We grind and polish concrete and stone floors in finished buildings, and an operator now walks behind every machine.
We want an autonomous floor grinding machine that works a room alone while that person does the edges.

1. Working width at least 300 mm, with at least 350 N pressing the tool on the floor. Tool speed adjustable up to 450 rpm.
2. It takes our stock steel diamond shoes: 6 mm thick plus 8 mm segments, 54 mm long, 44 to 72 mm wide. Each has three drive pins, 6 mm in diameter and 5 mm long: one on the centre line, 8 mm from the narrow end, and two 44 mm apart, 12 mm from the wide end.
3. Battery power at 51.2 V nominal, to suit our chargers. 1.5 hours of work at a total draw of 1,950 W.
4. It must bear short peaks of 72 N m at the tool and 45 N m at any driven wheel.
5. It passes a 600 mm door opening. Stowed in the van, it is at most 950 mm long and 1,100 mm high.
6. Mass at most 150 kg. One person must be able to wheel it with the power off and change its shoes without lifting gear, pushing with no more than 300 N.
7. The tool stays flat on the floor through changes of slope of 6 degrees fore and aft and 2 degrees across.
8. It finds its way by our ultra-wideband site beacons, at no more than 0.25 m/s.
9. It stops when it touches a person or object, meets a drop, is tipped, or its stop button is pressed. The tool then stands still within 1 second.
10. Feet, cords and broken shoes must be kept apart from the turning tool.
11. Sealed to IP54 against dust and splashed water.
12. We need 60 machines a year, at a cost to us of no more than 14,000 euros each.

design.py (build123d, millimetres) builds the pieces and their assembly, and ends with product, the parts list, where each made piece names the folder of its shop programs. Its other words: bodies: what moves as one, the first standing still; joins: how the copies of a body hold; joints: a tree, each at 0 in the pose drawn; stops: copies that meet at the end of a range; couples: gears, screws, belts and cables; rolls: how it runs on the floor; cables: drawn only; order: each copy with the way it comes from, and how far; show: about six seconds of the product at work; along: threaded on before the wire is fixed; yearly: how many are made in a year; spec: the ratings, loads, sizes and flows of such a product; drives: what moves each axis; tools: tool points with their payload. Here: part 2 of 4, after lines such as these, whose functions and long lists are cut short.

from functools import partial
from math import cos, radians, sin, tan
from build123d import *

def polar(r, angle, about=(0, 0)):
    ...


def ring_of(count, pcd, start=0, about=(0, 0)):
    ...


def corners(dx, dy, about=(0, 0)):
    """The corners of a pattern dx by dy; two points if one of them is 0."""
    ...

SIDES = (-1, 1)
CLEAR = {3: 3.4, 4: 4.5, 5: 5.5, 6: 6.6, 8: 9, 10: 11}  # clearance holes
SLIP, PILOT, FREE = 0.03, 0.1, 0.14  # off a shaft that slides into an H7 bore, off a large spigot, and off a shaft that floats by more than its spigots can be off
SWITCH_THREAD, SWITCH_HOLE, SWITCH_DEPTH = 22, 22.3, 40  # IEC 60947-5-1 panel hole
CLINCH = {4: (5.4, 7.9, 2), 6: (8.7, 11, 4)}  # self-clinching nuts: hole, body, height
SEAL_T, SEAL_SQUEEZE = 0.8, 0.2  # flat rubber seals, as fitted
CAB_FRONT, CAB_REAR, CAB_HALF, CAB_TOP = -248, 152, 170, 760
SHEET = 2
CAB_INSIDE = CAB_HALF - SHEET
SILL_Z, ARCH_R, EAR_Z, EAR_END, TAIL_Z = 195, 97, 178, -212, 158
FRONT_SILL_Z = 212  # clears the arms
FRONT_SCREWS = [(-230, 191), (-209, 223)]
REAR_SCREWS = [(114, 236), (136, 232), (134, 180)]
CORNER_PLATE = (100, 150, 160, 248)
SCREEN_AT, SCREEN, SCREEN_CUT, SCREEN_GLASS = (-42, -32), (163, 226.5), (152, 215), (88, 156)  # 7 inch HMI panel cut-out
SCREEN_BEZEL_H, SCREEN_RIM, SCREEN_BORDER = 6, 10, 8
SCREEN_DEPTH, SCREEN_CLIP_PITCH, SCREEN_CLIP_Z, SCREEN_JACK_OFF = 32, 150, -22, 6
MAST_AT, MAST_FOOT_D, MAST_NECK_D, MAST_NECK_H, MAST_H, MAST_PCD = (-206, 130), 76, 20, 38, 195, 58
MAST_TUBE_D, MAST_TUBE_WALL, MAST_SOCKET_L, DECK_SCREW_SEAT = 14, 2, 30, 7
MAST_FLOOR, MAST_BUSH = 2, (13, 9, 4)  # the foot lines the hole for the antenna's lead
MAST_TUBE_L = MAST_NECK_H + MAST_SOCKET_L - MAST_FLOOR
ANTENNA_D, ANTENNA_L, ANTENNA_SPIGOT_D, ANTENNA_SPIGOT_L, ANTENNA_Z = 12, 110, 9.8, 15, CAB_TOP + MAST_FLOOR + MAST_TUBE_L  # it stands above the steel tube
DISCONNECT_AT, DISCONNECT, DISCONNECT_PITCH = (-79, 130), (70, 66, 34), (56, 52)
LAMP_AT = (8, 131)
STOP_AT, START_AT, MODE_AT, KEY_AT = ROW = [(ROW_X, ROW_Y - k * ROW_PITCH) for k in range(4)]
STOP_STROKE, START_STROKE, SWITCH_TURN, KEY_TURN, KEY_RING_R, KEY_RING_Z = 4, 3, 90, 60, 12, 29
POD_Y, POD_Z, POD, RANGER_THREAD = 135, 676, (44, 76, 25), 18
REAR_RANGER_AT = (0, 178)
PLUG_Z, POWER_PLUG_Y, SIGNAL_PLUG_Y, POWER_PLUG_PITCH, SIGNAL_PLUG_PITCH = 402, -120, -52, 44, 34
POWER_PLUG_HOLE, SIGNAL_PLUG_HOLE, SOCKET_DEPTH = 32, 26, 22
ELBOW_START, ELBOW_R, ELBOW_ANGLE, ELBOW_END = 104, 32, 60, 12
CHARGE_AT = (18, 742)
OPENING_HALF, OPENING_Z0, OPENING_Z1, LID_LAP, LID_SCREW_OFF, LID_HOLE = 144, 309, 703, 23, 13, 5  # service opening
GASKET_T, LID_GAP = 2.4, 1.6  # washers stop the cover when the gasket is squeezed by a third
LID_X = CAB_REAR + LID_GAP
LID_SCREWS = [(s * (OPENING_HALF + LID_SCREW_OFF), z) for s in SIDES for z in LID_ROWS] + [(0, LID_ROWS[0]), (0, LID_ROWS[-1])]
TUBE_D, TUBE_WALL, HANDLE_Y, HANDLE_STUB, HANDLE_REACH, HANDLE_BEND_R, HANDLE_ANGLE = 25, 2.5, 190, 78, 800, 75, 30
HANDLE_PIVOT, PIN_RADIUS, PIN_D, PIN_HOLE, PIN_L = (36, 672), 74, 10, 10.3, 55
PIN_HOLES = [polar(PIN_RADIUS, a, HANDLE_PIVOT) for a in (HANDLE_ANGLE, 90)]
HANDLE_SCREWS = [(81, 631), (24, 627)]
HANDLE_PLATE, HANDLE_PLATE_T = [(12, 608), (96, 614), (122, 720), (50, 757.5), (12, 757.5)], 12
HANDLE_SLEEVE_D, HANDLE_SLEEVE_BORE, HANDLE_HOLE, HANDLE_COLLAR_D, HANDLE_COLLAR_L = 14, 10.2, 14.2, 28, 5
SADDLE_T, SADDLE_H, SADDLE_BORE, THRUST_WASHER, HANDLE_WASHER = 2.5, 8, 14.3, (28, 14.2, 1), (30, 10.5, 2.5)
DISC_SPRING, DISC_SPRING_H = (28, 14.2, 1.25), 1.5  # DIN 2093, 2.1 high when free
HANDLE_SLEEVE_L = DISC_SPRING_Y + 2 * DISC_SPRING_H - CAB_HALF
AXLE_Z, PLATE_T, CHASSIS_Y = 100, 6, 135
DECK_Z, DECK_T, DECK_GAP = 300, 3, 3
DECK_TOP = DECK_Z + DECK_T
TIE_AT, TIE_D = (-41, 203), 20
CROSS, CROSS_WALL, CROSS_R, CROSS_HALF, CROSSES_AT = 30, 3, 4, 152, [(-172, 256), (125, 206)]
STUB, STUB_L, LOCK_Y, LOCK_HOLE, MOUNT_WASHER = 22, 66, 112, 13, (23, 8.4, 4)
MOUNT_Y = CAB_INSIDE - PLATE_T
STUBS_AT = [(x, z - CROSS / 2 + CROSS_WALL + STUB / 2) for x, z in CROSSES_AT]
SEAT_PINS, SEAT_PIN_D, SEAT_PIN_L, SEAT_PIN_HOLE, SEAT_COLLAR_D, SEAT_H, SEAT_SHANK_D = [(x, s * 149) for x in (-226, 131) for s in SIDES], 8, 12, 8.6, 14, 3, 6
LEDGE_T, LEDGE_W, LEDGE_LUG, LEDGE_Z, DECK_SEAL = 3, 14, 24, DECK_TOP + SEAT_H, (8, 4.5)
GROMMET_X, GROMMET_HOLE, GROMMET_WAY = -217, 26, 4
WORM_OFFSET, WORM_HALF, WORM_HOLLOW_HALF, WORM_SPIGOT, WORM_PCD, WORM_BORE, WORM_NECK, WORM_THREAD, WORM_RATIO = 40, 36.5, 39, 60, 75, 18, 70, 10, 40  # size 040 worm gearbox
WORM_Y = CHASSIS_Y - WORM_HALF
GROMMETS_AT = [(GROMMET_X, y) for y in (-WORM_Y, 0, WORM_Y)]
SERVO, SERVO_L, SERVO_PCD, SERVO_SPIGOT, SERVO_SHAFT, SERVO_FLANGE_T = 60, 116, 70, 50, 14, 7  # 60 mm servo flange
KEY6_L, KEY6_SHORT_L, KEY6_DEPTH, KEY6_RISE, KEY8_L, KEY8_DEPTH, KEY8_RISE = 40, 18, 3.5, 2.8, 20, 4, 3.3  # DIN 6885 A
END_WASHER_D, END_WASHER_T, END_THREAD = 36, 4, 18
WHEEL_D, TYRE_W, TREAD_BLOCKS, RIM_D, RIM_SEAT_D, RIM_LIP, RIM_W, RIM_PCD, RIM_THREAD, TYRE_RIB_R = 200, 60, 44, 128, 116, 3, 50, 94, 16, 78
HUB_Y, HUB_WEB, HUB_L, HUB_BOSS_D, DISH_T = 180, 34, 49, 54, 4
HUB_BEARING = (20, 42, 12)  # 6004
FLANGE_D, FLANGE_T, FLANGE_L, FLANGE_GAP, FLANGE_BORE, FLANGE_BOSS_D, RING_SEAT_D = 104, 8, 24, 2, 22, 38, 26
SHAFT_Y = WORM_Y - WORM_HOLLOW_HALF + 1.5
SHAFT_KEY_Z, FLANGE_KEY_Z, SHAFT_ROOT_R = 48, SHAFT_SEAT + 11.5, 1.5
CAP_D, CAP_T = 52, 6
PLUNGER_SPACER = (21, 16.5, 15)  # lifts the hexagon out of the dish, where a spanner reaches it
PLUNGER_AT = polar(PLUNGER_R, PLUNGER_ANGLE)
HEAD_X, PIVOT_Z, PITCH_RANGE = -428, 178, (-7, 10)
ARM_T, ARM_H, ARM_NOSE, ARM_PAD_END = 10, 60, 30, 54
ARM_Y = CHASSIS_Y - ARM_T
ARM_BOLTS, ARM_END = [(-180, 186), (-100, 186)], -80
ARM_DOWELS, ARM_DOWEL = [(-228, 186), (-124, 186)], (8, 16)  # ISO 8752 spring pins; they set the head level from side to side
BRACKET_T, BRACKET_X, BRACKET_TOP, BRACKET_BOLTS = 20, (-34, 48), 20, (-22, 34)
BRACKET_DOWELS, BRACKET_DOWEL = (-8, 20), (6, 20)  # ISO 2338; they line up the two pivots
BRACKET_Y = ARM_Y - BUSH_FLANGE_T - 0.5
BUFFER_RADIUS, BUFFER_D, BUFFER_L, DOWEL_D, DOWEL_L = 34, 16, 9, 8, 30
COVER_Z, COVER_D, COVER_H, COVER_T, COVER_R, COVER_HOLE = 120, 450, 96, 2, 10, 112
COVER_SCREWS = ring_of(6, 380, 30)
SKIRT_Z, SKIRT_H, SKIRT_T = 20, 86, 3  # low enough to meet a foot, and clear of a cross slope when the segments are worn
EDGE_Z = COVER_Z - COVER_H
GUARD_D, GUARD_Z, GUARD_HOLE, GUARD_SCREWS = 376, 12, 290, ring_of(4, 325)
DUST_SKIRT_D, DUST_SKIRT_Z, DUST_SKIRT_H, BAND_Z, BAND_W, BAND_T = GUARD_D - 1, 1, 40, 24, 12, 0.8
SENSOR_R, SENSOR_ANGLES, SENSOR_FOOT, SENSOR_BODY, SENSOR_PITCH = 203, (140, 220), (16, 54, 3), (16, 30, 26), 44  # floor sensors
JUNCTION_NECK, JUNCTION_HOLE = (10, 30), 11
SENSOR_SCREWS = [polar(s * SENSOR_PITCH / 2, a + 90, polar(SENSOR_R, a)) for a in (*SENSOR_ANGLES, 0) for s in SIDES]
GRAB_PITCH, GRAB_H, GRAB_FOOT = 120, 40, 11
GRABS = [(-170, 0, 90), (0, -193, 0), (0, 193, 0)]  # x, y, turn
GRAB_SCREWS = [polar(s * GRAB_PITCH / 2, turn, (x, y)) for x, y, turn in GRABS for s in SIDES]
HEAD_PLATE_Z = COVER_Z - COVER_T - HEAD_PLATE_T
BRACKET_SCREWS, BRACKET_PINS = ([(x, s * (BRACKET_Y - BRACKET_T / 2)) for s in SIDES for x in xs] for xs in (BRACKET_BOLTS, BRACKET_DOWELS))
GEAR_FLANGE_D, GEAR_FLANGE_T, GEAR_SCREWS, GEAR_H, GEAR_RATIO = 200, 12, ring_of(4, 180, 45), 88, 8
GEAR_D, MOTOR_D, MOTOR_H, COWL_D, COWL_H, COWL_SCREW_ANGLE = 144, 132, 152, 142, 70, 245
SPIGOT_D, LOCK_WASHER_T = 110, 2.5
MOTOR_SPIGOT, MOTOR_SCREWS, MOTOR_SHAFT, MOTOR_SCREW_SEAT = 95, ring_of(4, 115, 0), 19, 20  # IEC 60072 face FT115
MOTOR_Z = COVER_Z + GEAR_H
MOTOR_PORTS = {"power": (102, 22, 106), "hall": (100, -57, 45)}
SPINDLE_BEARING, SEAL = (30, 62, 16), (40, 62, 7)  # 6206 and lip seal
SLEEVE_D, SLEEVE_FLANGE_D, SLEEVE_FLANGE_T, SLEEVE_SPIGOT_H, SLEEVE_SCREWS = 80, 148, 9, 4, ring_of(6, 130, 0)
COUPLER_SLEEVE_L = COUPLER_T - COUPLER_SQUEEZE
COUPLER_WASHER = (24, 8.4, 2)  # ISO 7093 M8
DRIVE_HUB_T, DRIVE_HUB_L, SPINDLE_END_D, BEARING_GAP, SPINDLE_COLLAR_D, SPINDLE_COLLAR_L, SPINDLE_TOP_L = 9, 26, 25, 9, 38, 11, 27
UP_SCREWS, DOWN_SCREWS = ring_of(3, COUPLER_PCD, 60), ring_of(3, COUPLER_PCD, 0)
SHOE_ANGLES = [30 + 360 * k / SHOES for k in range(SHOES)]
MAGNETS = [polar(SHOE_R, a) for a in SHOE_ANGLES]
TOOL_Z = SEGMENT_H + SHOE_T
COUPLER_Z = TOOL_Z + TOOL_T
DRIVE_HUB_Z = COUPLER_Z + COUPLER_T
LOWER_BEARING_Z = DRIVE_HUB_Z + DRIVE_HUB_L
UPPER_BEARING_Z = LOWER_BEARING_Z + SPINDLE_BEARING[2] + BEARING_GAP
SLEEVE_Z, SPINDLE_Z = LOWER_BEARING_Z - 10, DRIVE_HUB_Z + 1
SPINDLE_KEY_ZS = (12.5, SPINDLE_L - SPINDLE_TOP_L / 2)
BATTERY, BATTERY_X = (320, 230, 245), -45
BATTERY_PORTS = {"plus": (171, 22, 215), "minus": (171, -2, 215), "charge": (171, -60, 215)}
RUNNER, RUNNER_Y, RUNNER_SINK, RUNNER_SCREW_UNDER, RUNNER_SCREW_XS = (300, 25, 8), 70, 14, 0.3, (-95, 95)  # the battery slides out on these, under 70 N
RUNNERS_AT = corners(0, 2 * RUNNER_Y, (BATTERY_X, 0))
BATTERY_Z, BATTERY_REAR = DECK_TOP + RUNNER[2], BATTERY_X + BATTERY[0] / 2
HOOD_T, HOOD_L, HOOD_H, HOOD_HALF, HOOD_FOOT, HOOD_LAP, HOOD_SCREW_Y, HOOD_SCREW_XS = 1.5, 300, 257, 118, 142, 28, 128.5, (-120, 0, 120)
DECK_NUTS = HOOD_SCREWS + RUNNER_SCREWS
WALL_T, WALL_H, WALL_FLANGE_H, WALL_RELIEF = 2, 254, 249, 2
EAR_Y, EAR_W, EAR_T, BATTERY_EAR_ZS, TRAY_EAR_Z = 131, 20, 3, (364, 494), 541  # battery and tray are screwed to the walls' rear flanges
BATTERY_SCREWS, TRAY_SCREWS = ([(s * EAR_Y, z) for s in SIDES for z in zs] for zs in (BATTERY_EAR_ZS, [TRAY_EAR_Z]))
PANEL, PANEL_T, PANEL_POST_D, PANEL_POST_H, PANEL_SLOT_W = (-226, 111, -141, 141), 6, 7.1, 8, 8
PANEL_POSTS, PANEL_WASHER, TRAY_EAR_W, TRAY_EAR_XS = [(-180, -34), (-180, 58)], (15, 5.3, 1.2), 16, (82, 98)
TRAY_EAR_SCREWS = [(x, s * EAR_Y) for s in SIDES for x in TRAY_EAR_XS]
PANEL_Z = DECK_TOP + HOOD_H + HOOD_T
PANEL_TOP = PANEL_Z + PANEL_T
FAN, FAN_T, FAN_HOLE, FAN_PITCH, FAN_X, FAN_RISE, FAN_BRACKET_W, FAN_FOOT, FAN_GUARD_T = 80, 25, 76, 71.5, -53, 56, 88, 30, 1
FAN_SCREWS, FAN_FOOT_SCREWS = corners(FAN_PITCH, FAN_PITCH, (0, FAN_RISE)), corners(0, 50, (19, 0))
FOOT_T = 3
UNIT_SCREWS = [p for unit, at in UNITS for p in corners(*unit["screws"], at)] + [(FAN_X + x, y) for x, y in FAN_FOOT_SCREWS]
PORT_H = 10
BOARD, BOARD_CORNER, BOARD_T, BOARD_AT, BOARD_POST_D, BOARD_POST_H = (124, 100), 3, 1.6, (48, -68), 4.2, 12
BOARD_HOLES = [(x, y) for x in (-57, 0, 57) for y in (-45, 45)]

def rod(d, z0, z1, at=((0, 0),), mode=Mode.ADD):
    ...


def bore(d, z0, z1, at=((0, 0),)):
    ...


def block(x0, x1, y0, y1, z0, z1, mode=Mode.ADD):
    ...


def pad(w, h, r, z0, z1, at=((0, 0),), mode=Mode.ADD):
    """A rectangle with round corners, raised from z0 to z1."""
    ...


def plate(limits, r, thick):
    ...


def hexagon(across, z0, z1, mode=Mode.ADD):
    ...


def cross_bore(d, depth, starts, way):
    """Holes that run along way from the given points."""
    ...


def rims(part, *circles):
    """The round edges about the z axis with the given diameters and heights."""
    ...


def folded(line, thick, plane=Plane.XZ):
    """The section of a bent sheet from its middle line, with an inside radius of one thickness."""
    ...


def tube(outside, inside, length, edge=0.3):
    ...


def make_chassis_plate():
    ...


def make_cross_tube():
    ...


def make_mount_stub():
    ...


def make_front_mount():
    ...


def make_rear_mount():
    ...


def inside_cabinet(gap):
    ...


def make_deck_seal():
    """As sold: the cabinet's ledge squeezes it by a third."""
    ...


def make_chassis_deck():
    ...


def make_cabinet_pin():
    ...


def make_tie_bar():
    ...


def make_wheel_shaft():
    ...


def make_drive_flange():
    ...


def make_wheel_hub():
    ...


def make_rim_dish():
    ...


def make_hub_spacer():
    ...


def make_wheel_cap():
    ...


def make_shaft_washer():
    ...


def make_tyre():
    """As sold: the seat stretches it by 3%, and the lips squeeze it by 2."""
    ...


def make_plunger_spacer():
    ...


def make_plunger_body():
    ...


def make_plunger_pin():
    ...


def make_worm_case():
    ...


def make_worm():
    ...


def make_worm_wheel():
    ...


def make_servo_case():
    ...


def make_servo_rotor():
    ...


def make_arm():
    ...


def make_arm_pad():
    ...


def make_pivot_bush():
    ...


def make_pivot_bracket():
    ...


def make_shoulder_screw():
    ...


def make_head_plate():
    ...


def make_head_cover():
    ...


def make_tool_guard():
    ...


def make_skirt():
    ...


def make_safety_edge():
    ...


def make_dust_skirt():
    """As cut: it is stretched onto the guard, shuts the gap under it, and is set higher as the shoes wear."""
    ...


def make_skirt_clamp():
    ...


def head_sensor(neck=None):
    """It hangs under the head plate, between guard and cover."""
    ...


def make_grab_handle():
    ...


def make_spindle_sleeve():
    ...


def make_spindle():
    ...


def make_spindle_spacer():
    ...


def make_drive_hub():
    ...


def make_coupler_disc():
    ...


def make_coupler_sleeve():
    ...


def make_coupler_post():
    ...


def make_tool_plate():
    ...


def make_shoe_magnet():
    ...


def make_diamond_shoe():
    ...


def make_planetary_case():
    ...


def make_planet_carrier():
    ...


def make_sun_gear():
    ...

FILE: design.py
def make_head_motor_case():
    cowl = MOTOR_H - COWL_H
    (px, py, pz), (hx, hy, hz) = MOTOR_PORTS["power"], MOTOR_PORTS["hall"]
    with BuildPart() as p:
        rod(GEAR_D, 0, 18)
        rod(MOTOR_D, 0, cowl)
        rod(COWL_D, cowl, MOTOR_H)
        rod(MOTOR_SPIGOT - SLIP, -3, 0)
        chamfer(rims(p, (COWL_D, MOTOR_H)), 15)
        fillet(rims(p, (COWL_D, MOTOR_H - 15), (COWL_D - 30, MOTOR_H)), 12)
        chamfer(rims(p, (GEAR_D, 0), (GEAR_D, 18)), 1.5)
        bore(106, MOTOR_H - 24, MOTOR_H - 3)  # fan room
        bore(COWL_D - 4, MOTOR_H - 25, MOTOR_H - 20)
        with BuildSketch(Plane.XY.offset(cowl)):  # the air leaves between cowl and body
            Circle(COWL_D / 2 - 2)
            Circle(MOTOR_D / 2, mode=Mode.SUBTRACT)
            with PolarLocations(MOTOR_D / 2, 3, COWL_SCREW_ANGLE):
                Rectangle(10, 10, mode=Mode.SUBTRACT)
        extrude(amount=COWL_H - 24, mode=Mode.SUBTRACT)
        with BuildSketch(Plane.XY.offset(MOTOR_H)):  # grille
            for r in range(50, 15, -8):
                Circle(r)
                Circle(r - 4, mode=Mode.SUBTRACT)
            with PolarLocations(30, 6):
                Rectangle(60, 4, mode=Mode.SUBTRACT)
        extrude(amount=-4, mode=Mode.SUBTRACT)
        with PolarLocations(COWL_D / 2, 3, COWL_SCREW_ANGLE):  # cowl screws
            with Locations((0, 0, cowl + 9)):
                Cylinder(4, 5, rotation=(0, 90, 0))
        pad(70, 90, 8, 12, pz - 24, [(88, 0)])  # terminal box
        rod(24, pz - 24, pz, [(px, py)])
        with Locations((hx, hy + 7, hz)):
            Cylinder(7, 14, rotation=(90, 0, 0))
        bore(MOTOR_SHAFT + 0.1, -3.5, MOTOR_H - 20)
        bore(81, 24.9, 105.1)
        bore(8, 0, 16, MOTOR_SCREWS)
    return p.part


def make_head_motor_rotor():
    with BuildPart() as p:
        rod(MOTOR_SHAFT, -40, MOTOR_H - 8)
        block(0, 12, -3, 3, -36, -6)  # key
        rod(80, 25, 105)  # magnets
    return p.part


def make_head_motor_fan():
    with BuildPart() as p:
        rod(30, MOTOR_H - 22, MOTOR_H - 8)
        rod(100, MOTOR_H - 22, MOTOR_H - 20)
        with PolarLocations(32, 8):
            with Locations((0, 0, MOTOR_H - 15)):
                Box(35, 2, 12)
        bore(MOTOR_SHAFT, MOTOR_H - 22, MOTOR_H - 8)
    return p.part


# Cabinet: four panels, welded at the corners and ground flush
def make_side_panel():
    with BuildPart() as p:
        with BuildSketch() as outline:
            Polygon((CAB_FRONT, EAR_Z), (EAR_END, EAR_Z), (EAR_END + 14, SILL_Z), (ARCH_R, SILL_Z), (ARCH_R, TAIL_Z), (CAB_REAR, TAIL_Z), (CAB_REAR, CAB_TOP), (CAB_FRONT, CAB_TOP), align=None)
            fillet([v for v in outline.vertices() if v.X == CAB_FRONT or v.Y < SILL_Z and v.X < CAB_REAR], 2 * SHEET)
            with Locations((0, SILL_Z)):
                Circle(ARCH_R, mode=Mode.SUBTRACT)
        extrude(amount=SHEET)
        bore(CLEAR[6], 0, SHEET, FRONT_SCREWS + REAR_SCREWS + HANDLE_SCREWS)
        bore(CLEAR[10], 0, SHEET, [HANDLE_PIVOT, *PIN_HOLES])
    return p.part


FRONT_TOP_LINE = [(CAB_REAR, -SHEET / 2), (CAB_FRONT + SHEET / 2, -SHEET / 2), (CAB_FRONT + SHEET / 2, FRONT_SILL_Z - CAB_TOP)]
MAST_SCREWS, DISCONNECT_SCREWS = ring_of(3, MAST_PCD, 0, MAST_AT), corners(*DISCONNECT_PITCH, DISCONNECT_AT)
POWER_PLUG_SCREWS = corners(POWER_PLUG_PITCH, POWER_PLUG_PITCH, (POWER_PLUG_Y, PLUG_Z))
SIGNAL_PLUG_SCREWS = corners(SIGNAL_PLUG_PITCH, SIGNAL_PLUG_PITCH, (SIGNAL_PLUG_Y, PLUG_Z))
TOP_NUTS, FRONT_NUTS = MAST_SCREWS + DISCONNECT_SCREWS, POWER_PLUG_SCREWS + SIGNAL_PLUG_SCREWS


def make_front_and_top_panel():
    """z = 0 is the top of the cabinet."""
    def in_front(d, points):
        cross_bore(d, SHEET, [(CAB_FRONT, y, z - CAB_TOP) for y, z in points], (1, 0, 0))
    with BuildPart() as p:
        extrude(folded(FRONT_TOP_LINE, SHEET), CAB_INSIDE, both=True)
        pad(*SCREEN_CUT, 2, -SHEET, 0, [SCREEN_AT], Mode.SUBTRACT)
        bore(SWITCH_HOLE, -SHEET, 0, ROW + [LAMP_AT])
        bore(50, -SHEET, 0, [DISCONNECT_AT])
        bore(MAST_BUSH[0] + 0.8, -SHEET, 0, [MAST_AT])
        bore(CLINCH[4][0], -SHEET, 0, TOP_NUTS)
        in_front(RANGER_THREAD + 0.5, corners(2 * POD_Y, 0, (0, POD_Z)))
        in_front(POWER_PLUG_HOLE, [(POWER_PLUG_Y, PLUG_Z)])
        in_front(SIGNAL_PLUG_HOLE, [(SIGNAL_PLUG_Y, PLUG_Z)])
        in_front(CLINCH[4][0], FRONT_NUTS)
    return p.part


def opening(more, radius, thick, mode=Mode.ADD):
    pad(2 * (OPENING_HALF + more), OPENING_Z1 - OPENING_Z0 + 2 * more, radius, 0, thick, [(0, (OPENING_Z0 + OPENING_Z1) / 2)], mode)


def make_rear_panel():
    with BuildPart() as p:
        block(-CAB_INSIDE, CAB_INSIDE, TAIL_Z, CAB_TOP - SHEET, 0, SHEET)
        opening(0, 4, SHEET, Mode.SUBTRACT)
        bore(SWITCH_HOLE, 0, SHEET, [CHARGE_AT])
        bore(RANGER_THREAD + 0.5, 0, SHEET, [REAR_RANGER_AT])
        bore(CLINCH[4][0], 0, SHEET, LID_SCREWS)
    return p.part


def make_service_cover():
    with BuildPart() as p:
        opening(LID_LAP, 10, SHEET)
        bore(LID_HOLE, 0, SHEET, LID_SCREWS)
    return p.part


def make_cover_gasket():
    with BuildPart() as p:
        opening(LID_LAP, 10, GASKET_T)
        opening(0, 4, GASKET_T, Mode.SUBTRACT)
        bore(12.4, 0, GASKET_T, LID_SCREWS)
    return p.part


def make_corner_plate():
    with BuildPart() as p:
        plate(CORNER_PLATE, 4, SHEET)
        bore(CLEAR[6], 0, SHEET, REAR_SCREWS)
    return p.part


def make_cabinet_ledge():
    x0, x1, y0, y1 = inside_cabinet(LEDGE_W)
    with BuildPart() as p:
        block(*inside_cabinet(0), 0, LEDGE_T)
        with BuildSketch() as window:
            with Locations(((x0 + x1) / 2, 0)):
                Rectangle(x1 - x0, y1 - y0)
            with Locations(*SEAT_PINS):
                Rectangle(LEDGE_LUG, LEDGE_LUG, mode=Mode.SUBTRACT)
            fillet(window.vertices(), 4)
        extrude(amount=LEDGE_T, mode=Mode.SUBTRACT)
        bore(SEAT_PIN_HOLE, 0, LEDGE_T, SEAT_PINS)
    return p.part


def make_fan():
    with BuildPart() as p:
        pad(FAN, FAN, 4, 0, FAN_T)
        bore(FAN_HOLE, 0, FAN_T)
        rod(32, 2, FAN_T)
        with Locations((0, 0, FAN_T - 1.5)):
            Box(78, 4, 3)
            Box(4, 78, 3)
        with PolarLocations(25, 7):
            with Locations((0, 0, 11)):
                Box(22, 18, 1.5, rotation=(40, 0, 0))
        bore(CLEAR[4], 0, FAN_T, corners(FAN_PITCH, FAN_PITCH))
    return p.part


def make_fan_guard():
    with BuildPart() as p:
        pad(FAN, FAN, 4, 0, FAN_GUARD_T)
        with BuildSketch():  # slots 6 wide, between four spokes
            for r in range(37, 20, -8):
                Circle(r)
                Circle(r - 6, mode=Mode.SUBTRACT)
            with PolarLocations(20, 4, 45):
                Rectangle(40, 3, mode=Mode.SUBTRACT)
        extrude(amount=FAN_GUARD_T, mode=Mode.SUBTRACT)
        bore(CLEAR[4], 0, FAN_GUARD_T, corners(FAN_PITCH, FAN_PITCH))
    return p.part


FAN_BRACKET_LINE = [(FAN_FOOT, FOOT_T / 2), (FOOT_T / 2, FOOT_T / 2), (FOOT_T / 2, FAN_RISE + FAN_BRACKET_W / 2)]


def make_fan_bracket():
    with BuildPart() as p:
        extrude(folded(FAN_BRACKET_LINE, FOOT_T), FAN_BRACKET_W / 2, both=True)
        cross_bore(FAN_HOLE, FOOT_T, [(0, 0, FAN_RISE)], (1, 0, 0))
        cross_bore(CLEAR[4], FOOT_T, [(0, y, z) for y, z in FAN_SCREWS], (1, 0, 0))
        bore(CLEAR[4], 0, FOOT_T, FAN_FOOT_SCREWS)
    return p.part


# Handle: the origin is the middle of its pivot axis, and its legs lie along x
def make_handle():
    with BuildPart() as p:
        with BuildLine() as way:
            FilletPolyline((-HANDLE_STUB, -HANDLE_Y), (HANDLE_REACH, -HANDLE_Y), (HANDLE_REACH, HANDLE_Y), (-HANDLE_STUB, HANDLE_Y), radius=HANDLE_BEND_R)
        with BuildSketch(Plane((-HANDLE_STUB, -HANDLE_Y, 0), z_dir=(1, 0, 0))):
            Circle(TUBE_D / 2)
            Circle(TUBE_D / 2 - TUBE_WALL, mode=Mode.SUBTRACT)
        sweep(path=way.line)
        for x, d in ((0, HANDLE_HOLE), (PIN_RADIUS, PIN_HOLE)):
            cross_bore(d, 2 * (HANDLE_Y + TUBE_D), [(x, -HANDLE_Y - TUBE_D, 0)], (0, 1, 0))
    return p.part


def make_handle_plate():
    with BuildPart() as p:
        with BuildSketch() as outline:
            Polygon(*HANDLE_PLATE, align=None)
            fillet(outline.vertices(), 10)
        extrude(amount=HANDLE_PLATE_T)
        bore(10, 0, HANDLE_PLATE_T, [HANDLE_PIVOT])  # M10
        bore(6, 0, HANDLE_PLATE_T, HANDLE_SCREWS)  # M6
        bore(PIN_HOLE, 0, HANDLE_PLATE_T, PIN_HOLES)
    return p.part


def make_handle_sleeve():
    with BuildPart() as p:
        rod(HANDLE_COLLAR_D, 0, HANDLE_COLLAR_L)
        rod(HANDLE_SLEEVE_D, HANDLE_COLLAR_L, HANDLE_SLEEVE_L)
        bore(HANDLE_SLEEVE_BORE, 0, HANDLE_SLEEVE_L)
        chamfer(rims(p, (HANDLE_COLLAR_D, 0), (HANDLE_SLEEVE_D, HANDLE_SLEEVE_L), (HANDLE_SLEEVE_BORE, 0), (HANDLE_SLEEVE_BORE, HANDLE_SLEEVE_L)), 0.3)
    return p.part


def make_saddle_washer():
    with BuildPart() as p:
        rod(HANDLE_COLLAR_D, 0, SADDLE_H)
        cross_bore(TUBE_D, HANDLE_COLLAR_D, [(-HANDLE_COLLAR_D / 2, 0, SADDLE_T + TUBE_D / 2)], (1, 0, 0))
        bore(SADDLE_BORE, 0, SADDLE_H)
    return p.part


def make_disc_spring():
    """As fitted, 0.6 lower than when free."""
    outside, inside, thick = DISC_SPRING
    with BuildPart() as p:
        with BuildSketch(Plane.XZ):
            Polygon((outside / 2, 0), (outside / 2, thick), (inside / 2, DISC_SPRING_H), (inside / 2, DISC_SPRING_H - thick), align=None)
        revolve(axis=Axis.Z)
    return p.part


def make_pin_cup():
    with BuildPart() as p:  # shuts a pin hole from inside
        rod(17, 0, 12)
        bore(13, 0, 10.5)
    return p.part


def make_ring_pin():
    with BuildPart() as p:
        rod(PIN_D, -PIN_L, 0)
        rod(12, 0, 10)
        chamfer(rims(p, (PIN_D, -PIN_L), (12, 10)), 1)
        with Locations(Location((0, 0, 6), (-25, 0, 0))):
            with Locations((0, -15, 0)):
                Torus(15, 1.3)
    return p.part


def make_tube_plug():
    with BuildPart() as p:
        rod(TUBE_D - 2 * TUBE_WALL + 0.4, -14, 0)  # over its ribs
        rod(TUBE_D, 0, 3)
        chamfer(rims(p, (TUBE_D, 3), (TUBE_D - 2 * TUBE_WALL + 0.4, -14)), 1)
        bore(15, -14, 0)
    return p.part


# Mast, sensor pods and controls
def make_mast_foot():
    holes = ring_of(3, MAST_PCD)
    with BuildPart() as p:
        with BuildSketch(Plane.XZ) as section:
            Polygon((0, 0), (MAST_FOOT_D / 2, 0), (MAST_FOOT_D / 2, 9), (13, 12), (MAST_NECK_D / 2, 20), (MAST_NECK_D / 2, MAST_NECK_H), (0, MAST_NECK_H), align=None)
            fillet([v for v in section.vertices() if 1 < v.Y < 21], 3)
        revolve(axis=Axis.Z)
        rod(MAST_BUSH[0], -MAST_BUSH[2], 0)
        bore(MAST_BUSH[1], -MAST_BUSH[2], MAST_FLOOR)
        bore(MAST_TUBE_D + 0.3, MAST_FLOOR, MAST_NECK_H)
        bore(CLEAR[4], 0, DECK_SCREW_SEAT, holes)
        bore(8.5, DECK_SCREW_SEAT, 14, holes)
    return p.part


def make_mast_tube():
    with BuildPart() as p:  # carries a knock on the radome through the neck
        rod(MAST_TUBE_D, 0, MAST_TUBE_L)
        bore(MAST_TUBE_D - 2 * MAST_TUBE_WALL, 0, MAST_TUBE_L)
    return p.part


def make_mast_radome():
    height, wall = MAST_H - MAST_NECK_H, 2.5
    def skin(less, z0):
        with BuildSketch(Plane.XZ) as section:
            with BuildLine():
                top = height - less
                Polyline((21 - less, z0), (0, z0), (0, top), (23 - less, top))
                ThreePointArc((23 - less, top), (27 - less, 85), (21 - less, z0))
            make_face()
            fillet([v for v in section.vertices() if v.X > 1], 7 - less)
        return section.sketch
    with BuildPart() as p:
        revolve(skin(0, 0), Axis.Z)
        revolve(skin(wall, wall), Axis.Z, mode=Mode.SUBTRACT)
        add(revolve(skin(0, 0), Axis.Z, mode=Mode.PRIVATE) & Cylinder(MAST_FOOT_D, 2 * MAST_SOCKET_L, mode=Mode.PRIVATE))  # solid round the tube
        bore(MAST_TUBE_D + 0.3, 0, MAST_SOCKET_L)
    return p.part


def make_antenna():
    with BuildPart() as p:
        rod(ANTENNA_SPIGOT_D, -ANTENNA_SPIGOT_L, 0)
        rod(ANTENNA_D, 0, ANTENNA_L)
        fillet(rims(p, (ANTENNA_D, ANTENNA_L)), 3)
    return p.part


def make_sensor_pod():
    w, h, out = POD
    def dome(less):
        with BuildPart() as solid:
            with BuildSketch(Plane.YZ) as side:
                with BuildLine():
                    Line((less * 1.5 - h / 2, 0), (h / 2 - less * 1.5, 0))
                    for s in SIDES:
                        TangentArc((s * 8, out - less), (s * (h / 2 - less * 1.5), 0), tangent=(s, 0))
                    Line((-8, out - less), (8, out - less))
                make_face()
            extrude(amount=w / 2 - less, both=True)
            fillet([e for f in solid.faces().filter_by(Axis.X) for e in f.edges() if e.center().Z > 0.1], 6 - less)
        return solid.part
    with BuildPart() as p:
        add(dome(0))
        add(dome(2.5), mode=Mode.SUBTRACT)
        rod(28, 0, out - 2)
        block(-4, 4, 2 - h / 2, h / 2 - 2, 0, 3)  # rib
        bore(RANGER_THREAD + 0.5, 0, out)
        bore(26, out - 1, out)
        for s in SIDES:  # drain slots
            with BuildSketch(Plane.YZ.offset(s * w / 2)):
                with Locations((-11, 13), (11, 13)):
                    SlotOverall(12, 6)
            extrude(amount=5, both=True, mode=Mode.SUBTRACT)
    return p.part


def make_ranger():
    with BuildPart() as p:
        rod(25, 0, 2)
        rod(RANGER_THREAD, -POD[2] - 12, 0)
        rod(12, -POD[2] - 20, -POD[2] - 12)  # plug
        bore(16, 1, 2)
    return p.part


def make_screen_case():
    with BuildPart() as p:
        pad(*SCREEN, 4, SEAL_T, SCREEN_BEZEL_H - 2)
        chamfer(p.edges().group_by(Axis.Z)[-1], 1.5)
        pad(*[size - 2 * SCREEN_RIM for size in SCREEN], 3, SCREEN_BEZEL_H - 2, SCREEN_BEZEL_H)  # raised frame
        chamfer(p.edges().group_by(Axis.Z)[-1], 1.5)
        pad(SCREEN_CUT[0] - 2, SCREEN_CUT[1] - 2, 3, -SCREEN_DEPTH, SEAL_T)
        with BuildSketch(Plane.XY.offset(3)):  # the frame slopes down to the glass
            RectangleRounded(*[size + 2 * SCREEN_BORDER for size in SCREEN_GLASS], 2)
        extrude(amount=SCREEN_BEZEL_H - 3, taper=-50, mode=Mode.SUBTRACT)
        block(40, 60, -8, 8, -SCREEN_DEPTH - 8, -SCREEN_DEPTH)  # plug
        for x, y in corners(SCREEN_CUT[0] - 2, SCREEN_CLIP_PITCH):  # slots for its clips
            block(x - 3, x + 3, y - 6.2, y + 6.2, SCREEN_CLIP_Z, SCREEN_CLIP_Z + 3.2, Mode.SUBTRACT)
    return p.part


def make_screen_glass():
    with BuildPart() as p:
        pad(*SCREEN_GLASS, 1, 0, 1)
    return p.part


def make_screen_gasket():
    with BuildPart() as p:
        pad(*SCREEN, 4, -SEAL_SQUEEZE, SEAL_T)
        pad(*SCREEN_CUT, 3, -SEAL_SQUEEZE, SEAL_T, mode=Mode.SUBTRACT)
    return p.part


def make_screen_clip():
    """It hooks into the screen's side, and its screw jacks against the underside of the top."""
    with BuildPart() as p:
        block(0, SCREEN_JACK_OFF + 5, -6, 6, 0, 8)
        block(-2.8, 0, -6, 6, 0, 3)
        bore(4, 0, 8, [(SCREEN_JACK_OFF, 0)])
    return p.part


def make_disconnect_body():
    w, d, h = DISCONNECT
    with BuildPart() as p:
        pad(w, d, 6, SEAL_T, h)
        chamfer(p.edges().group_by(Axis.Z)[-1], 3)
        rod(46, -6, SEAL_T)
        rod(12, -20, -6, corners(0, 28))  # studs
        bore(CLEAR[4], 0, DECK_SCREW_SEAT, corners(*DISCONNECT_PITCH))
        bore(8.5, DECK_SCREW_SEAT, h, corners(*DISCONNECT_PITCH))
        bore(10.1, h - 15, h)
        bore(16.1, h - 15.1, h - 11.9)
    return p.part


def make_disconnect_knob():
    with BuildPart() as p:
        with BuildSketch(Plane.XZ) as section:
            Polygon((0, 0), (27, 0), (27, 11), (14, 18), (11, 38), (0, 38), align=None)
            fillet([v for v in section.vertices() if v.X > 1 and v.Y > 1], 4)
        revolve(axis=Axis.Z)
        rod(10, -12, 0)  # stem and collar
        rod(16, -15, -12)
    return p.part


def switch_body(collar):
    with BuildPart() as p:
        rod(30, SEAL_T, collar)
        chamfer(rims(p, (30, collar)), 1.5)
        rod(SWITCH_THREAD, -26, SEAL_T)
        rod(18, -SWITCH_DEPTH, -26)  # contacts and plug
        bore(20, collar - 8 if collar > 8 else 1, collar)
    return p.part


def make_stop_mushroom():
    with BuildPart() as p:
        rod(19.9, 8, 16)
        rod(40, 16, 28)
        fillet(rims(p, (40, 28)), 8)
    return p.part


def switch_cap(top):
    with BuildPart() as p:
        rod(19.9, 4 + START_STROKE, 12 + START_STROKE)
        rod(27, 12 + START_STROKE, top)
        fillet(rims(p, (27, top)), 1.5)
    return p.part


def make_lamp_lens():
    with BuildPart() as p:
        rod(20, 1, 6)
        fillet(rims(p, (20, 6)), 2)
    return p.part


def switch_lever(thick, height):
    with BuildPart() as p:
        rod(19.9, 4, 13)
        with BuildSketch(Plane.XZ):
            with Locations((0, 12.2 + height / 2)):
                RectangleRounded(20, height, 4)
        extrude(amount=thick / 2, both=True)
    return p.part


def make_key():
    with BuildPart() as p:
        add(switch_lever(2.5, 22))
        with Locations(Location((0, 0, KEY_RING_Z), (0, -8, 0))):  # key ring
            with Locations((-KEY_RING_R, 0, 0)):
                Torus(KEY_RING_R, 0.8)
    return p.part


def panel_nut(d, across):
    with BuildPart() as p:
        hexagon(across, 0, 4)
        bore(d, 0, 4)
    return p.part


def panel_socket(pitch, hole, body, height):
    with BuildPart() as p:
        pad(pitch + 10, pitch + 10, 4, SEAL_T, 3)
        pad(body, body, 5, 3, height)
        rod(hole - 1, -SOCKET_DEPTH, SEAL_T)  # its lead leaves sideways
        bore(CLEAR[4], 0, 3, corners(pitch, pitch))
    return p.part


def flange_gasket(size, pitch, hole, corner=6):
    """As sold: the flange squeezes it by a fifth."""
    with BuildPart() as p:
        pad(*size, corner, -SEAL_SQUEEZE, SEAL_T)
        bore(hole, -SEAL_SQUEEZE, SEAL_T)
        bore(CLEAR[4], -SEAL_SQUEEZE, SEAL_T, corners(*pitch))
    return p.part


def make_switch_seal():
    with BuildPart() as p:
        rod(30, -SEAL_SQUEEZE, SEAL_T)
        bore(SWITCH_THREAD, -SEAL_SQUEEZE, SEAL_T)
    return p.part


def make_power_plug():
    with BuildPart() as p:
        pad(36, 36, 5, 24, 76)
        chamfer(p.edges().group_by(Axis.Z)[-1], 3)
        block(-20, 20, -12, 12, 26, 34)  # latch
        block(-19, 19, -14, 14, 62, 65)
        rod(4.5, 70, 77, corners(25, 25))  # cover screws
        with Locations(*[(0, y, 30) for y in (-7, 7)]):  # latch pins
            Cylinder(2, 43, rotation=(0, 90, 0))
    return p.part


def make_plug_elbow():
    with BuildPart() as p:
        with BuildLine(Plane.YZ) as way:
            straight = Line((0, 76), (0, ELBOW_START))
            bend = JernArc((0, ELBOW_START), (0, 1), ELBOW_R, -ELBOW_ANGLE)
        with BuildSketch(Plane.XY.offset(76)):
            Circle(10)
        sweep(path=way.line)
        hexagon(25, 76, 84)
        rod(25, ELBOW_START - 2, ELBOW_START + 8)
        with BuildSketch(Plane(way.line @ 1, z_dir=way.line % 1)):
            RegularPolygon(13.5, 6)
        extrude(amount=ELBOW_END)
    return p.part


def make_signal_plug():
    with BuildPart() as p:
        rod(28, 58, 82)
        with Locations((0, 0, 90)):
            Cone(12, 8, 16)
    return p.part


def make_signal_plug_ring():
    with BuildPart() as p:
        rod(34, 30, 58)
        chamfer(p.edges().filter_by(GeomType.CIRCLE), 2)
        bore(3, 30, 58, ring_of(12, 35))
    return p.part

# Battery and electrics
def make_battery():
    end, ear = BATTERY[0] / 2, EAR_Y + EAR_W / 2
    low, high = (z - BATTERY_Z for z in BATTERY_EAR_ZS)
    with BuildPart() as p:
        pad(*BATTERY[:2], 8, 0, BATTERY[2])
        chamfer(p.edges().filter_by(Plane.XY), 5)
        block(end, end + EAR_T, -ear, ear, low - 15, high + 15)  # rear plate with ears
        cross_bore(CLEAR[6] + 1.4, EAR_T, [(end, y, z - BATTERY_Z) for y, z in BATTERY_SCREWS], (1, 0, 0))
        block(end, end + 33, -65, 65, 100, 118)  # pull handle
        block(end + EAR_T, end + 25, -55, 55, 100, 118, Mode.SUBTRACT)
        for s in SIDES:  # grips
            block(-55, 55, s * BATTERY[1] / 2, s * (BATTERY[1] / 2 - 22), 170, 205, Mode.SUBTRACT)
        for x, y, z in BATTERY_PORTS.values():  # shrouded plugs
            block(end, x + 9, y - 12, y + 12, z - 40, z)
    return p.part


def make_battery_runner():
    with BuildPart() as p:
        pad(*RUNNER[:2], 5, 0, RUNNER[2])
        with Locations(*[(x, 0, RUNNER[2]) for x in RUNNER_SCREW_XS]):
            CounterSinkHole(CLEAR[6] / 2, RUNNER_SINK / 2, counter_sink_angle=90)
    return p.part


# The hood is spot-welded to its two walls. Their x runs across the machine.
WALL_X, WALL_END = HOOD_HALF + WALL_T / 2, BATTERY[0] / 2 - WALL_T / 2
WALL_WEB = BATTERY[0] / 2 - 2 * WALL_T
WALL_HOLES = [(EAR_Y, z - DECK_TOP) for z in (*BATTERY_EAR_ZS, TRAY_EAR_Z)]
HOOD_LINE = [(s * (HOOD_HALF + WALL_T + HOOD_T / 2), z) for s in SIDES for z in (HOOD_H - HOOD_LAP, HOOD_H + HOOD_T / 2)[::-s]]
HOOD_POSTS = [(y, BATTERY_X - x) for x, y in PANEL_POSTS]


def make_battery_wall():
    with BuildPart() as p:
        block(HOOD_HALF, HOOD_HALF + WALL_T, -WALL_WEB, WALL_WEB, 2 * WALL_T, WALL_H)
        extrude(folded([(HOOD_FOOT, WALL_T / 2), (WALL_X, WALL_T / 2), (WALL_X, HOOD_LAP)], WALL_T), WALL_WEB - WALL_RELIEF, both=True)  # foot
        flanges = folded([(HOOD_FOOT, -WALL_END), (WALL_X, -WALL_END), (WALL_X, WALL_END), (HOOD_FOOT, WALL_END)], WALL_T, Plane.XY.offset(WALL_FLANGE_H))
        extrude(flanges, WALL_FLANGE_H - 2 * WALL_T - WALL_RELIEF, dir=(0, 0, -1))
        bore(CLEAR[6], 0, WALL_T, [(HOOD_SCREW_Y, x) for x in HOOD_SCREW_XS])
        cross_bore(CLINCH[6][0], BATTERY[0], [(x, -BATTERY[0] / 2, z) for x, z in WALL_HOLES], (0, 1, 0))
    return p.part


def make_battery_hood():
    with BuildPart() as p:
        extrude(folded(HOOD_LINE, HOOD_T), HOOD_L / 2, both=True)
        bore(PANEL_POST_D, HOOD_H, HOOD_H + HOOD_T, HOOD_POSTS)
    return p.part


# The tray ear's origin lies under the tray, in the plane of the wall's flange.
TRAY_EAR_LINE = [(TRAY_EAR_XS[0] - BATTERY_REAR - 8, -EAR_T / 2), (EAR_T / 2, -EAR_T / 2), (EAR_T / 2, TRAY_EAR_Z - PANEL_Z - 10)]


def make_tray_ear():
    with BuildPart() as p:
        extrude(folded(TRAY_EAR_LINE, EAR_T), TRAY_EAR_W / 2, both=True)
        bore(CLEAR[4], -EAR_T, 0, [(x - BATTERY_REAR, 0) for x in TRAY_EAR_XS])
        cross_bore(CLEAR[6] + 0.9, EAR_T, [(0, 0, TRAY_EAR_Z - PANEL_Z)], (1, 0, 0))
    return p.part


BOARD_POSTS = [(BOARD_AT[0] + x, BOARD_AT[1] + y) for x, y in BOARD_HOLES]


def make_electrical_plate():
    with BuildPart() as p:
        plate(PANEL, 6, PANEL_T)
        with BuildSketch():  # open slots with a flared mouth
            for x, y in PANEL_POSTS:
                with Locations((PANEL[0], y)):
                    SlotCenterToCenter(2 * (x + 2 - PANEL[0]), PANEL_SLOT_W)
                    RegularPolygon(PANEL_SLOT_W, 4)
        extrude(amount=PANEL_T, mode=Mode.SUBTRACT)
        bore(4, 0, PANEL_T, UNIT_SCREWS + TRAY_EAR_SCREWS)  # M4
        bore(BOARD_POST_D, 0, PANEL_T, BOARD_POSTS)
    return p.part


def make_controller_board():
    with BuildPart() as p:
        pad(*BOARD, BOARD_CORNER, 0, BOARD_T)
        bore(3.2, 0, BOARD_T, BOARD_HOLES)
    return p.part


def electric_unit(unit, fins=0):
    w, d, h = unit["body"]
    with BuildPart() as p:
        pad(*unit["foot"], 2, 0, FOOT_T)
        pad(w, d, 2, FOOT_T, h)
        for k in range(fins):
            for s in SIDES:
                block(-w / 2, w / 2, s * d / 2, s * (d / 2 - 5), 8 + 7 * k, 12 + 7 * k, Mode.SUBTRACT)
        for x, y, size in unit["ports"].values():
            pad(size, size, size / 4, h, h + PORT_H, [(x, y)])
        bore(CLEAR[4], 0, FOOT_T, corners(*unit["screws"]))
    return p.part


def make_grommet():
    with BuildPart() as p:
        rod(GROMMET_HOLE + 5, -2, DECK_T + 2)
        bore(GROMMET_HOLE + 6, 0, DECK_T)
        rod(GROMMET_HOLE, 0, DECK_T)
        bore(7, -2, DECK_T + 2, [(-GROMMET_WAY, 0)])
        bore(6, -2, DECK_T + 2, [(GROMMET_WAY, 0)])
    return p.part


# Standard parts
def cap_screw(d, length):
    head, key = {3: (5.5, 2.5), 4: (7, 3), 5: (8.5, 4), 6: (10, 5), 8: (13, 6), 10: (16, 8)}[d]
    with BuildPart() as p:
        rod(d, -length, 0)
        rod(head, 0, d)
        chamfer(rims(p, (head, d), (d, -length)), 0.1 * d)
        hexagon(key, 0.45 * d, d, Mode.SUBTRACT)
    return p.part


def button_screw(d, length):
    head, key = {4: (7.6, 2.5), 5: (9.5, 3), 6: (10.5, 4), 8: (14, 5)}[d]
    with BuildPart() as p:
        with BuildSketch(Plane.XZ):
            with BuildLine():
                Polyline((0.21 * head, 0.55 * d), (0, 0.55 * d), (0, -length), (0.4 * d, -length), (d / 2, 0.1 * d - length), (d / 2, 0), (head / 2, 0), (head / 2, 0.08 * d))
                RadiusArc((head / 2, 0.08 * d), (0.21 * head, 0.55 * d), -0.6 * head)
            make_face()
        revolve(axis=Axis.Z)
        hexagon(key, 0.2 * d, d, Mode.SUBTRACT)
    return p.part


def sunk_screw(d, length):
    with BuildPart() as p:
        rod(d, -length, 0)
        with Locations((0, 0, -0.31 * d)):
            Cone(d / 2, 1.12 * d, 0.62 * d)
        hexagon(0.6 * d, -0.4 * d, 0, Mode.SUBTRACT)
    return p.part


def hex_bolt(d, length):
    across, height = {10: (16, 6.4)}[d]
    with BuildPart() as p:
        rod(d, -length, 0)
        hexagon(across, 0, height)
    return p.part


def ring(outside, inside, height):
    with BuildPart() as p:
        rod(outside, 0, height)
        if inside:
            bore(inside, 0, height)
    return p.part


def dowel(d, length):
    with BuildPart() as p:
        rod(d, 0, length)
        chamfer(p.edges().filter_by(GeomType.CIRCLE), 0.1 * d)
    return p.part


def spring_pin(d, length):
    return tube(d + 0.08, d - 3, length, 0.6)


def clinch_nut(d):
    hole, body, height = CLINCH[d]
    with BuildPart() as p:
        rod(body, 0, height)
        rod(hole, -0.9, 0)
        bore(d, -0.9, height)
    return p.part


def lock_nut(d):
    across, body, height = {4: (7, 3.2, 5)}[d]
    with BuildPart() as p:
        hexagon(across, 0, body)
        rod(across - 0.5, body, height)
        bore(d, 0, height)
    return p.part


def bearing_rings(bore_d, outside, width):
    """The inner ring carries the row of balls, which runs in the outer ring's groove."""
    race, balls = (bore_d + share * (outside - bore_d) for share in (0.32, 0.78))
    with BuildPart() as inner:
        rod(balls, width / 4, 3 * width / 4)
        bore(race, 0, width)
        add(tube(race, bore_d, width))
    with BuildPart() as outer:
        add(tube(outside, race + 0.6, width))
        bore(balls + 0.06, width / 4 - 0.03, 3 * width / 4 + 0.03)
    return inner.part, outer.part


def parallel_key(width, height, length):
    with BuildPart() as p:
        with BuildSketch(Plane((0, 0, 0), x_dir=(0, 0, 1), z_dir=(1, 0, 0))):
            SlotOverall(length, width)
        extrude(amount=height)
    return p.part


def make_lip_seal():
    inside, outside, width = SEAL
    with BuildPart() as p:
        rod(outside, 0, width)
        bore(inside, 0, width)
        bore(outside - 5, 2, width)
        rod(inside + 5, 2, width - 1)
        bore(inside, 0, width)
    return p.part


# Places
def facing(point, way, x_dir=None):
    """At point, with z along way."""
    return Location(Plane(point, x_dir=x_dir, z_dir=way))


def upright(inner, thick, x=0, z=0):
    """A flat piece standing lengthwise on both sides, its inner face that far from the middle."""
    return [facing((x, y, z), (0, -1, 0), (1, 0, 0)) for y in (-inner, inner + thick)]


def outward(y, points, sides=SIDES):
    """On both sides, with z pointing outward."""
    return [facing((x, s * y, z), (0, s, 0), (1, 0, 0)) for s in sides for x, z in points]


def on_axle(y, points=((0, 0),)):
    return [axle * Pos(u, v, y) for axle in outward(0, [(0, AXLE_Z)]) for u, v in points]


def on_head(z, points=((0, 0),), down=False):
    return [Location((HEAD_X + x, y, z), (180 * down, 0, 0)) for x, y in points]


def level(z, points, down=False):
    return [Location((x, y, z), (180 * down, 0, 0)) for x, y in points]


def on_front(out, points):
    return [facing((CAB_FRONT - out, y, z), (-1, 0, 0), (0, -1, 0)) for y, z in points]


def on_rear(x, points=((0, 0),)):
    return [facing((x, y, z), (1, 0, 0), (0, 1, 0)) for y, z in points]


FLIP = Rot(180, 0, 0)
GEARBOXES = [Pos(0, s * WORM_Y, AXLE_Z) for s in SIDES]
SERVOS = [place * Pos(WORM_OFFSET, 0, WORM_NECK) for place in GEARBOXES]
HANDLE_PLACE = Location((HANDLE_PIVOT[0], 0, HANDLE_PIVOT[1]), (0, -HANDLE_ANGLE, 0))
PIVOT, BUFFER_AT = [(HEAD_X, PIVOT_Z)], [(HEAD_X + BUFFER_RADIUS, PIVOT_Z)]
PODS = corners(2 * POD_Y, 0, (0, POD_Z))
POWER_PLUG, SIGNAL_PLUG = on_front(0, [(POWER_PLUG_Y, PLUG_Z), (SIGNAL_PLUG_Y, PLUG_Z)])
LID_FACE = LID_X + SHEET
FAN_PLACE = Pos(FAN_X, 0, PANEL_TOP)
SADDLES = [HANDLE_PLACE * facing((0, s * (HANDLE_Y - way * (TUBE_D / 2 + SADDLE_T)), 0), (0, s * way, 0), (1, 0, 0)) for way in (1, -1) for s in SIDES]
LOCKS = [Location((x, s * LOCK_Y, z - CROSS / 2), (180, 0, 0)) for s in SIDES for x, z in CROSSES_AT]
HEAD_SENSORS = [on_head(HEAD_PLATE_Z, [polar(SENSOR_R, a)])[0] * Rot(0, 0, a) for a in (*SENSOR_ANGLES, 0)]
SCREEN_CLIPS = [Location((x, y, CAB_TOP + SCREEN_CLIP_Z), (0, 0, 180 * (x < SCREEN_AT[0]))) for x, y in corners(SCREEN_CUT[0] - 2, SCREEN_CLIP_PITCH, SCREEN_AT)]

if __name__ == "__main__":
    def copies(shape, places):
        return [place * shape for place in places]

    hub_inner, hub_outer = bearing_rings(*HUB_BEARING)
    spindle_inner, spindle_outer = bearing_rings(*SPINDLE_BEARING)
    hub_bearings = [place for pair in zip(on_axle(HUB_Y), on_axle(HUB_Y + HUB_L - HUB_BEARING[2])) for place in pair]
    spindle_bearings = on_head(LOWER_BEARING_Z) + on_head(UPPER_BEARING_Z)
    rim_face = HUB_Y + HUB_WEB + DISH_T
    coupler_washers = on_head(COUPLER_Z + COUPLER_SLEEVE_L, DOWN_SCREWS) + on_head(DRIVE_HUB_Z - COUPLER_SLEEVE_L, UP_SCREWS, down=True)
    shaft_washer, ring_nut = make_shaft_washer(), panel_nut(SWITCH_THREAD, 26)
    assembly = Compound(children=[
        *copies(make_chassis_plate(), upright(CHASSIS_Y, PLATE_T)),  # Chassis plate
        *copies(make_cross_tube(), outward(0, CROSSES_AT, [-1])),  # Cross tube
        *copies(make_front_mount(), upright(MOUNT_Y, PLATE_T)),  # Front mount
        *copies(make_rear_mount(), upright(MOUNT_Y, PLATE_T)),  # Rear mount
        *copies(make_mount_stub(), outward(MOUNT_Y - STUB_L, STUBS_AT)),  # Mount stub
        *copies(ring(*MOUNT_WASHER), LOCKS),  # Mount washer
        *copies(cap_screw(8, 25), [place * Pos(0, 0, MOUNT_WASHER[2]) for place in LOCKS]),  # Mount screw
        Pos(0, 0, DECK_Z) * make_chassis_deck(),  # Chassis deck-1
        *copies(clinch_nut(6), level(DECK_Z, DECK_NUTS, down=True)),  # Deck nut
        *copies(make_cabinet_pin(), level(DECK_TOP, SEAT_PINS)),  # Cabinet pin
        Pos(0, 0, DECK_TOP) * make_deck_seal(),  # Deck seal-1
        *copies(make_grommet(), level(DECK_Z, GROMMETS_AT)),  # Grommet
        facing((TIE_AT[0], -CHASSIS_Y, TIE_AT[1]), (0, 1, 0)) * make_tie_bar(),  # Tie bar-1
        *copies(cap_screw(8, 20), outward(CHASSIS_Y + PLATE_T, [TIE_AT])),  # Tie bar screw

        *copies(make_worm_case(), GEARBOXES),  # Worm gearbox case
        *copies(make_worm(), [place * Pos(WORM_OFFSET, 0, 0) for place in GEARBOXES]),  # Worm
        *copies(make_worm_wheel(), on_axle(WORM_Y)),  # Worm wheel
        *copies(make_servo_case(), SERVOS),  # Wheel motor stator
        *copies(make_servo_rotor(), SERVOS),  # Wheel motor rotor
        *copies(cap_screw(5, 14), [place * Pos(x, y, SERVO_FLANGE_T) for place in SERVOS for x, y in ring_of(4, SERVO_PCD, 45)]),  # Wheel motor screw
        *copies(cap_screw(6, 14), on_axle(CHASSIS_Y + PLATE_T, ring_of(4, WORM_PCD, 45))),  # Worm gearbox screw
        *copies(make_wheel_shaft(), on_axle(SHAFT_Y)),  # Wheel shaft
        *copies(parallel_key(6, 6, KEY6_L), on_axle(SHAFT_Y + SHAFT_KEY_Z, [(WORM_BORE / 2 - KEY6_DEPTH, 0)])),  # Gearbox key
        *copies(parallel_key(6, 6, KEY6_SHORT_L), on_axle(SHAFT_Y + FLANGE_KEY_Z, [(FLANGE_BORE / 2 - KEY6_DEPTH, 0)])),  # Flange key
        *copies(shaft_washer, on_axle(WORM_Y - WORM_HOLLOW_HALF - END_WASHER_T) + on_head(DRIVE_HUB_Z - END_WASHER_T)),  # Shaft washer
        *copies(button_screw(8, 20), [place * FLIP for place in on_axle(WORM_Y - WORM_HOLLOW_HALF - END_WASHER_T) + on_head(DRIVE_HUB_Z - END_WASHER_T)]),  # Shaft screw
        *copies(make_drive_flange(), on_axle(HUB_Y - FLANGE_L)),  # Drive flange
        *copies(make_wheel_hub(), on_axle(HUB_Y)),  # Wheel hub
        *copies(hub_inner, hub_bearings),  # Hub bearing inner ring
        *copies(hub_outer, hub_bearings),  # Hub bearing outer ring
        *copies(make_hub_spacer(), on_axle(HUB_Y + HUB_BEARING[2])),  # Hub spacer
        *copies(make_tyre(), on_axle(HUB_Y + RIM_W / 2)),  # Tyre
        *copies(make_rim_dish(), on_axle(HUB_Y + HUB_WEB)),  # Rim dish
        *copies(cap_screw(6, 16), on_axle(rim_face, ring_of(4, RIM_PCD))),  # Rim screw
        *copies(make_wheel_cap(), on_axle(HUB_Y + HUB_L)),  # Wheel cap
        *copies(button_screw(8, 20), on_axle(HUB_Y + HUB_L + CAP_T)),  # Wheel cap screw
        *copies(make_plunger_spacer(), on_axle(rim_face, [PLUNGER_AT])),  # Plunger spacer
        *copies(make_plunger_body(), on_axle(rim_face + PLUNGER_SPACER[2], [PLUNGER_AT])),  # Freewheel plunger body
        *copies(make_plunger_pin(), on_axle(rim_face + PLUNGER_SPACER[2], [PLUNGER_AT])),  # Freewheel plunger pin

        *copies(make_arm(), upright(ARM_Y, ARM_T, *PIVOT[0])),  # Arm
        *copies(make_arm_pad(), upright(CHASSIS_Y, ARM_T, *PIVOT[0])),  # Arm pad
        *copies(hex_bolt(10, 16), outward(CHASSIS_Y + PLATE_T, ARM_BOLTS)),  # Arm bolt
        *copies(spring_pin(*ARM_DOWEL), outward(ARM_Y, ARM_DOWELS)),  # Arm dowel
        *copies(make_pivot_bush(), outward(ARM_Y, PIVOT) + [place * FLIP for place in outward(ARM_Y + 2 * ARM_T, PIVOT)]),  # Pivot bush
        *copies(make_shoulder_screw(), outward(BRACKET_Y, PIVOT)),  # Pivot screw
        *copies(make_pivot_bracket(), upright(BRACKET_Y - BRACKET_T, BRACKET_T, *PIVOT[0])),  # Pivot bracket
        *copies(cap_screw(8, 25), on_head(HEAD_PLATE_Z, BRACKET_SCREWS, down=True)),  # Bracket screw
        *copies(dowel(*BRACKET_DOWEL), on_head(HEAD_PLATE_Z, BRACKET_PINS)),  # Bracket dowel
        *copies(spring_pin(DOWEL_D, DOWEL_L), outward(CHASSIS_Y - 2 - DOWEL_L, BUFFER_AT)),  # Buffer pin
        *copies(ring(BUFFER_D, DOWEL_D - 0.3, BUFFER_L), outward(CHASSIS_Y - 2 - BUFFER_L, BUFFER_AT)),  # Pitch buffer

        *copies(make_head_plate(), on_head(HEAD_PLATE_Z)),  # Head plate
        *copies(make_head_cover(), on_head(COVER_Z - COVER_T, down=True)),  # Head cover
        *copies(button_screw(4, 10), on_head(COVER_Z, COVER_SCREWS)),  # Cover screw
        *copies(make_safety_edge(), on_head(EDGE_Z)),  # Safety edge
        *copies(make_skirt(), on_head(SKIRT_Z)),  # Skirt
        *copies(make_tool_guard(), on_head(HEAD_PLATE_Z - COVER_T, down=True)),  # Tool guard
        *copies(button_screw(6, 8), on_head(HEAD_PLATE_Z - COVER_T, GUARD_SCREWS, down=True)),  # Guard screw
        *copies(make_dust_skirt(), on_head(DUST_SKIRT_Z)),  # Dust skirt
        *copies(make_skirt_clamp(), on_head(BAND_Z)),  # Skirt clamp
        *copies(head_sensor(), HEAD_SENSORS[:-1]),  # Floor sensor
        HEAD_SENSORS[-1] * head_sensor(JUNCTION_NECK),  # Sensor junction-1
        *copies(cap_screw(4, 10), on_head(HEAD_PLATE_Z - SENSOR_FOOT[2], SENSOR_SCREWS, down=True)),  # Sensor screw
        *copies(make_grab_handle(), [Location((HEAD_X + x, y, COVER_Z), (0, 0, turn)) for x, y, turn in GRABS]),  # Grab handle
        *copies(cap_screw(6, 20), on_head(COVER_Z + GRAB_FOOT, GRAB_SCREWS)),  # Grab handle screw
        *copies(make_planetary_case(), on_head(COVER_Z)),  # Head gearbox case
        *copies(make_planet_carrier(), on_head(COVER_Z)),  # Planet carrier
        *copies(make_sun_gear(), on_head(COVER_Z)),  # Sun gear
        *copies(ring(13.5, 8.7, LOCK_WASHER_T), on_head(COVER_Z + GEAR_FLANGE_T, GEAR_SCREWS)),  # Lock washer
        *copies(cap_screw(8, 25), on_head(COVER_Z + GEAR_FLANGE_T + LOCK_WASHER_T, GEAR_SCREWS)),  # Head gearbox screw
        *copies(make_head_motor_case(), on_head(MOTOR_Z)),  # Head motor stator
        *copies(make_head_motor_rotor(), on_head(MOTOR_Z)),  # Head motor rotor
        *copies(make_head_motor_fan(), on_head(MOTOR_Z)),  # Head motor fan
        *copies(cap_screw(8, 80), on_head(COVER_Z + MOTOR_SCREW_SEAT, MOTOR_SCREWS, down=True)),  # Head motor screw
        *copies(make_spindle_sleeve(), on_head(SLEEVE_Z)),  # Spindle sleeve
        *copies(cap_screw(6, 16), on_head(HEAD_PLATE_Z - SLEEVE_FLANGE_T, SLEEVE_SCREWS, down=True)),  # Sleeve screw
        *copies(make_spindle(), on_head(SPINDLE_Z)),  # Spindle
        *copies(spindle_inner, spindle_bearings),  # Spindle bearing inner ring
        *copies(spindle_outer, spindle_bearings),  # Spindle bearing outer ring
        *copies(make_spindle_spacer(), on_head(UPPER_BEARING_Z - BEARING_GAP)),  # Spindle spacer
        *copies(make_lip_seal(), on_head(SLEEVE_Z + 1)),  # Spindle seal
        *copies(parallel_key(8, 7, KEY8_L), [on_head(SPINDLE_Z + z, [(SPINDLE_END_D / 2 - KEY8_DEPTH, 0)])[0] for z in SPINDLE_KEY_ZS]),  # Spindle key
        *copies(make_drive_hub(), on_head(DRIVE_HUB_Z)),  # Drive hub
        *copies(make_coupler_disc(), on_head(COUPLER_Z)),  # Coupler disc
        *copies(make_coupler_sleeve(), on_head(COUPLER_Z, DOWN_SCREWS)),  # Coupler sleeve
        *copies(make_coupler_post(), on_head(DRIVE_HUB_Z, UP_SCREWS)),  # Coupler post
        *copies(ring(*COUPLER_WASHER), coupler_washers),  # Coupler washer
        *copies(cap_screw(8, 25), [place * Pos(0, 0, COUPLER_WASHER[2]) for place in coupler_washers]),  # Coupler screw
        *copies(make_tool_plate(), on_head(TOOL_Z)),  # Tool plate
        *copies(make_shoe_magnet(), on_head(TOOL_Z, MAGNETS, down=True)),  # Shoe magnet
        *copies(sunk_screw(5, 12), on_head(TOOL_Z, MAGNETS, down=True)),  # Magnet screw
        *copies(make_diamond_shoe(), [place * Rot(0, 0, a) for place, a in zip(on_head(0, MAGNETS), SHOE_ANGLES)]),  # Diamond shoe

        *copies(make_battery_runner(), level(DECK_TOP, RUNNERS_AT)),  # Battery runner
